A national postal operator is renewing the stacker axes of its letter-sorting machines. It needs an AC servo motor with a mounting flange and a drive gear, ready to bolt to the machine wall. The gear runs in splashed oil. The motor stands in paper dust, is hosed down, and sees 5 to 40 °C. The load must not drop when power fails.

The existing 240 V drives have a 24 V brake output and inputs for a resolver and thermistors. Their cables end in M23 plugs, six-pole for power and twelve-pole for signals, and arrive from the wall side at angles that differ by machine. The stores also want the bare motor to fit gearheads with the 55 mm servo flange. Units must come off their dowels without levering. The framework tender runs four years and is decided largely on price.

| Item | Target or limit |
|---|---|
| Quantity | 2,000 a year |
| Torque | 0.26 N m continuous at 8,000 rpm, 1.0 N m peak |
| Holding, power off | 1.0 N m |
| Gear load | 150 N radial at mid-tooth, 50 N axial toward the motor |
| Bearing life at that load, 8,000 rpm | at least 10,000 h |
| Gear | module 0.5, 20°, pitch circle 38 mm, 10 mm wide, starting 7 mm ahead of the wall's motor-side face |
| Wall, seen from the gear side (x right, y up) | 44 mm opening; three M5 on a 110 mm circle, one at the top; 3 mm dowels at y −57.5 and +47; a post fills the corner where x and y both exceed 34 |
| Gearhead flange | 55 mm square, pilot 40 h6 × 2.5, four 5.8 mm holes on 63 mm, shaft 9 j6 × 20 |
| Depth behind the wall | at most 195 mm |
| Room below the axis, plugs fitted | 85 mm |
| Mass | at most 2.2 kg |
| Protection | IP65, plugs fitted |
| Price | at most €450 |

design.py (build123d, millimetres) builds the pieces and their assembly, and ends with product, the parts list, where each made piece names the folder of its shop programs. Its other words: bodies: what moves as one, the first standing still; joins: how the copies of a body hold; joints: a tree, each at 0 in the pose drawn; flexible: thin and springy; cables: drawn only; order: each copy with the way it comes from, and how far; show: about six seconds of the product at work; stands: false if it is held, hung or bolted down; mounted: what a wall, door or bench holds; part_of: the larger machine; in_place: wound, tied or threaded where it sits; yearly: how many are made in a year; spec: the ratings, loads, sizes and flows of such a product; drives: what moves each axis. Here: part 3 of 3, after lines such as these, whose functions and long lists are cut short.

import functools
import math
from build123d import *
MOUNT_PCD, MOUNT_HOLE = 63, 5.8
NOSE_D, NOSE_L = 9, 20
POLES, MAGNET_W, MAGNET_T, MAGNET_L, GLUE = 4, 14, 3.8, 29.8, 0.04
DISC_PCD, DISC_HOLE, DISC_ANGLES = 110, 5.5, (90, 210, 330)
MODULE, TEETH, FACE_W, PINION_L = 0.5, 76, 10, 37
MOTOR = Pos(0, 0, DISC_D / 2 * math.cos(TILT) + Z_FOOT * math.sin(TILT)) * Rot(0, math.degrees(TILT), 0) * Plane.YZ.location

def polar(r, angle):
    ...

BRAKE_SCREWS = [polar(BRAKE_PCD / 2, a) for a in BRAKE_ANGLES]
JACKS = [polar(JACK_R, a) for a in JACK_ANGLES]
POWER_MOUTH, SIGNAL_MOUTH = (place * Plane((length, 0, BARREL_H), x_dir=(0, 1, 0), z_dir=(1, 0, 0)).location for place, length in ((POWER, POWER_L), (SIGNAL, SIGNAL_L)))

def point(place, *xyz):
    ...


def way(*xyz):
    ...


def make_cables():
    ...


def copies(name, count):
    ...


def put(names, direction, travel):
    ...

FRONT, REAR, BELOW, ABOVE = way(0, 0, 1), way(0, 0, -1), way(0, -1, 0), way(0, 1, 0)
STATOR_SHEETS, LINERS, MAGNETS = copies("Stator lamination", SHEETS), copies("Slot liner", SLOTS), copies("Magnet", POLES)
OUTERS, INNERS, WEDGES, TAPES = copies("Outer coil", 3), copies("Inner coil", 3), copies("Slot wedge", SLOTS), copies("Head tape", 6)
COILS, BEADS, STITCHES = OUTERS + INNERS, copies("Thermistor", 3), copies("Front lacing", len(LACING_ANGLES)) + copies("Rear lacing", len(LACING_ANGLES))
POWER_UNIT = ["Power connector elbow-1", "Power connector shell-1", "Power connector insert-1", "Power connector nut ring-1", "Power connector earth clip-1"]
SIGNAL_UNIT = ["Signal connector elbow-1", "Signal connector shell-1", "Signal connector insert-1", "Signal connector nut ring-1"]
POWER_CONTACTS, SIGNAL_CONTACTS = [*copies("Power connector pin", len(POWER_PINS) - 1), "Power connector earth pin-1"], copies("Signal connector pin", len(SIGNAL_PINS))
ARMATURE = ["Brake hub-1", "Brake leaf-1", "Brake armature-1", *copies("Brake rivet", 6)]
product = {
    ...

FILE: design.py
    # Rails, all from the drive in its cabinet, which also holds the fuses, the current limit and the stop circuit (zero speed, brake on, drive off):
    #   three-phase PWM, 240 V class, 1.2 A rated and 5 A peak: power pins 1, 2, 6 (black, brown, grey) to the coils U, V, W, in star
    #   24 V DC, 0.4 A, from the drive's brake relay with its varistor: power pins 4 (+, red) and 5 (-, blue) through the duct to the brake coil
    #   protective earth: the leading power pin 3 (green) to the shell and to its own screw in the rear housing; the strap bonds the flange to the machine
    #   7 V 10 kHz, 50 mA, from the resolver input: six signal pins for excitation, sine and cosine
    #   2.5 V, 1 mA, from the thermistor input: signal pins 7 and 8 (blue) to three PTC beads in series, one in each phase
    "cables": make_cables(),
    "order": [
        {"group": "stator", "steps": [  # once laced, it is dipped in class H resin and baked; the film of resin is left out
            {"put": STATOR_SHEETS[:1]}, *[put(sheet, FRONT, 10) for sheet in STATOR_SHEETS[1:]], put(LINERS, FRONT, 40),
            put(WEDGES, FRONT, 40),  # the inserter draws each coil in with its wedges in one stroke
            *[{"put": [name], "in_place": "wound"} for name in (*OUTERS, *TAPES, *INNERS)], put(BEADS, REAR, 10), *[{"put": [name], "in_place": "tied"} for name in STITCHES]]},
        {"group": "wound tube", "steps": [{"put": ["Body tube-1"]}, put("@stator", REAR, 80), put("Lead duct-1", REAR, 95)]},
        {"group": "magnet rotor", "steps": [
            {"put": ["Shaft-1"]}, put("Balance ring-1", FRONT, 90), put("Balance ring-2", REAR, 70),
            *[put(name, way(*polar(1, k * 360 / POLES), 0), 15) for k, name in enumerate(MAGNETS)], {"put": ["Magnet band-1"], "in_place": "wound"},
            put(["Rear bearing outer ring-1", "Rear bearing inner ring-1"], REAR, 40),  # pressed by its inner ring
            put("Resolver key-1", ABOVE, 15), put("Brake key-1", ABOVE, 15), put(ARMATURE, FRONT, 80)]},
        {"group": "rear end", "steps": [
            {"put": ["Rear housing-1"]}, put(copies("Lead grommet", 2), REAR, 40), put("Body O-ring-2", FRONT, 10), put("Wave washer-1", FRONT, 20),
            put("Earth terminal-1", REAR, 35), put("Earth washer-1", REAR, 35), put("Earth screw-1", REAR, 40)]},
        {"group": "sealed adapter", "steps": [{"put": ["Adapter-1"]}, put("Adapter O-ring-1", REAR, 10), put("Wall O-ring-1", FRONT, 10)]},
        {"put": ["Front shield-1"]},
        put("Body O-ring-1", REAR, 20),
        put(["Front bearing outer ring-1", "Front bearing inner ring-1"], REAR, 20),
        put(["Brake body-1", "Brake coil-1"], REAR, 10),
        put(copies("Brake screw", len(BRAKE_SCREWS)), REAR, 30),
        put("@magnet rotor", REAR, 65),  # a sleeve through the seal's seat backs the inner ring
        put("Front circlip-1", FRONT, 35),
        put("Hub screw-1", BELOW, 20),  # with 24 V on the brake and the rotor pushed forward, the hub is slid up to a feeler of 0.2 and locked
        put("Shaft seal-1", FRONT, 35),
        put("@wound tube", REAR, 150),  # the brake's leads are fed into the duct first, and drawn taut from behind
        put(copies("Front tie screw", 4), FRONT, 45),
        put("@sealed adapter", FRONT, 30),
        put(copies("Jacking screw", len(JACKS)), REAR, 15),
        put(copies("Washer", 4), REAR, 150),
        put("Strap terminal-1", REAR, 150),
        put("Washer-5", REAR, 150),
        put(copies("Lock washer", 4), REAR, 150),
        put(copies("Adapter screw", 4), REAR, 170),  # on the finished motor an angled key reaches them in the corner reliefs
        put("@rear end", REAR, 45),  # it slides over the bearing; the leads are threaded through its windows first
        put(copies("Rear tie screw", 4), REAR, 40),
        put("Resolver rotor-1", REAR, 30),
        put("Resolver nut-1", REAR, 15),
        put("Resolver stator-1", REAR, 30),
        put(copies("Resolver clamp", 3), REAR, 25),
        put(copies("Clamp screw", 3), REAR, 30),
        put(copies("Connector O-ring", 2), BELOW, 10),
        put(["Power connector flange-1", "Signal connector flange-1"], BELOW, 10),
        put(copies("Connector washer", 8), BELOW, 20),
        put(copies("Connector screw", 8), BELOW, 25),
        put(["Power connector ring-1", "Signal connector ring-1"], BELOW, 10),
        put(copies("Swivel O-ring", 2), BELOW, 10),
        put(POWER_UNIT, BELOW, 20),  # flange and elbow come as one; with the cap off, the elbow is swung to bring a flute over each screw
        put(SIGNAL_UNIT, BELOW, 45),

        *[put(pins, way(*(point(mouth, 0, 0, -1) - mouth.position)), 55) for pins, mouth in ((POWER_CONTACTS, POWER_MOUTH), (SIGNAL_CONTACTS, SIGNAL_MOUTH))],  # from behind, on their leads
        put(["Power connector cap-1", "Signal connector cap-1"], BELOW, 35),
        put(copies("Elbow screw", 2), BELOW, 40),
        put("Cover gasket-1", REAR, 15),
        put("Rear cover-1", REAR, 15),
        put(copies("Cover screw", 2), REAR, 20),
        put(["Strap tag-1", "Tag sleeve-1"], way(1, 0, 0), 30),
        put("Pinion key-1", ABOVE, 8),
        put("Pinion-1", FRONT, 30),
        put("End washer-1", FRONT, 25),
        put("Pinion screw-1", FRONT, 30),
    ],
    "show": [{"move": {"shaft": 90}, "seconds": 0.8}, {"move": {"shaft": 270}, "seconds": 1}, {"move": {"shaft": 1440}, "seconds": 2.4}, {"move": {"shaft": 0}, "seconds": 2}],
    "part_of": "machine axis",
    "stands": False,  # at work it hangs by the adapter's disc, which three M5 screws and two dowels hold to the machine
    "mounted": ["Adapter-1"],
    "spec": {
        "grams": 1960,  # estimate: motor 1510, adapter 350, pinion 100
        "volts": 240,
        "watts": 220,
        "ip": 65,  # with the plugs on
        "mates": [["Adapter-1", f"PCD {DISC_PCD}"], ["Front shield-1", f"PCD {MOUNT_PCD}"]],
        "loads": [
            {"on": "Pinion-1", "newtons": 150, "way": BELOW, "at": list(point(MOTOR, 0, 0, PINION_L - FACE_W / 2))},
            {"on": "Shaft-1", "newtons": 50, "way": REAR, "at": list(point(MOTOR, 0, 0, NOSE_L))},
            {"joint": "shaft", "newton_metres": 1},
        ],
    },
}
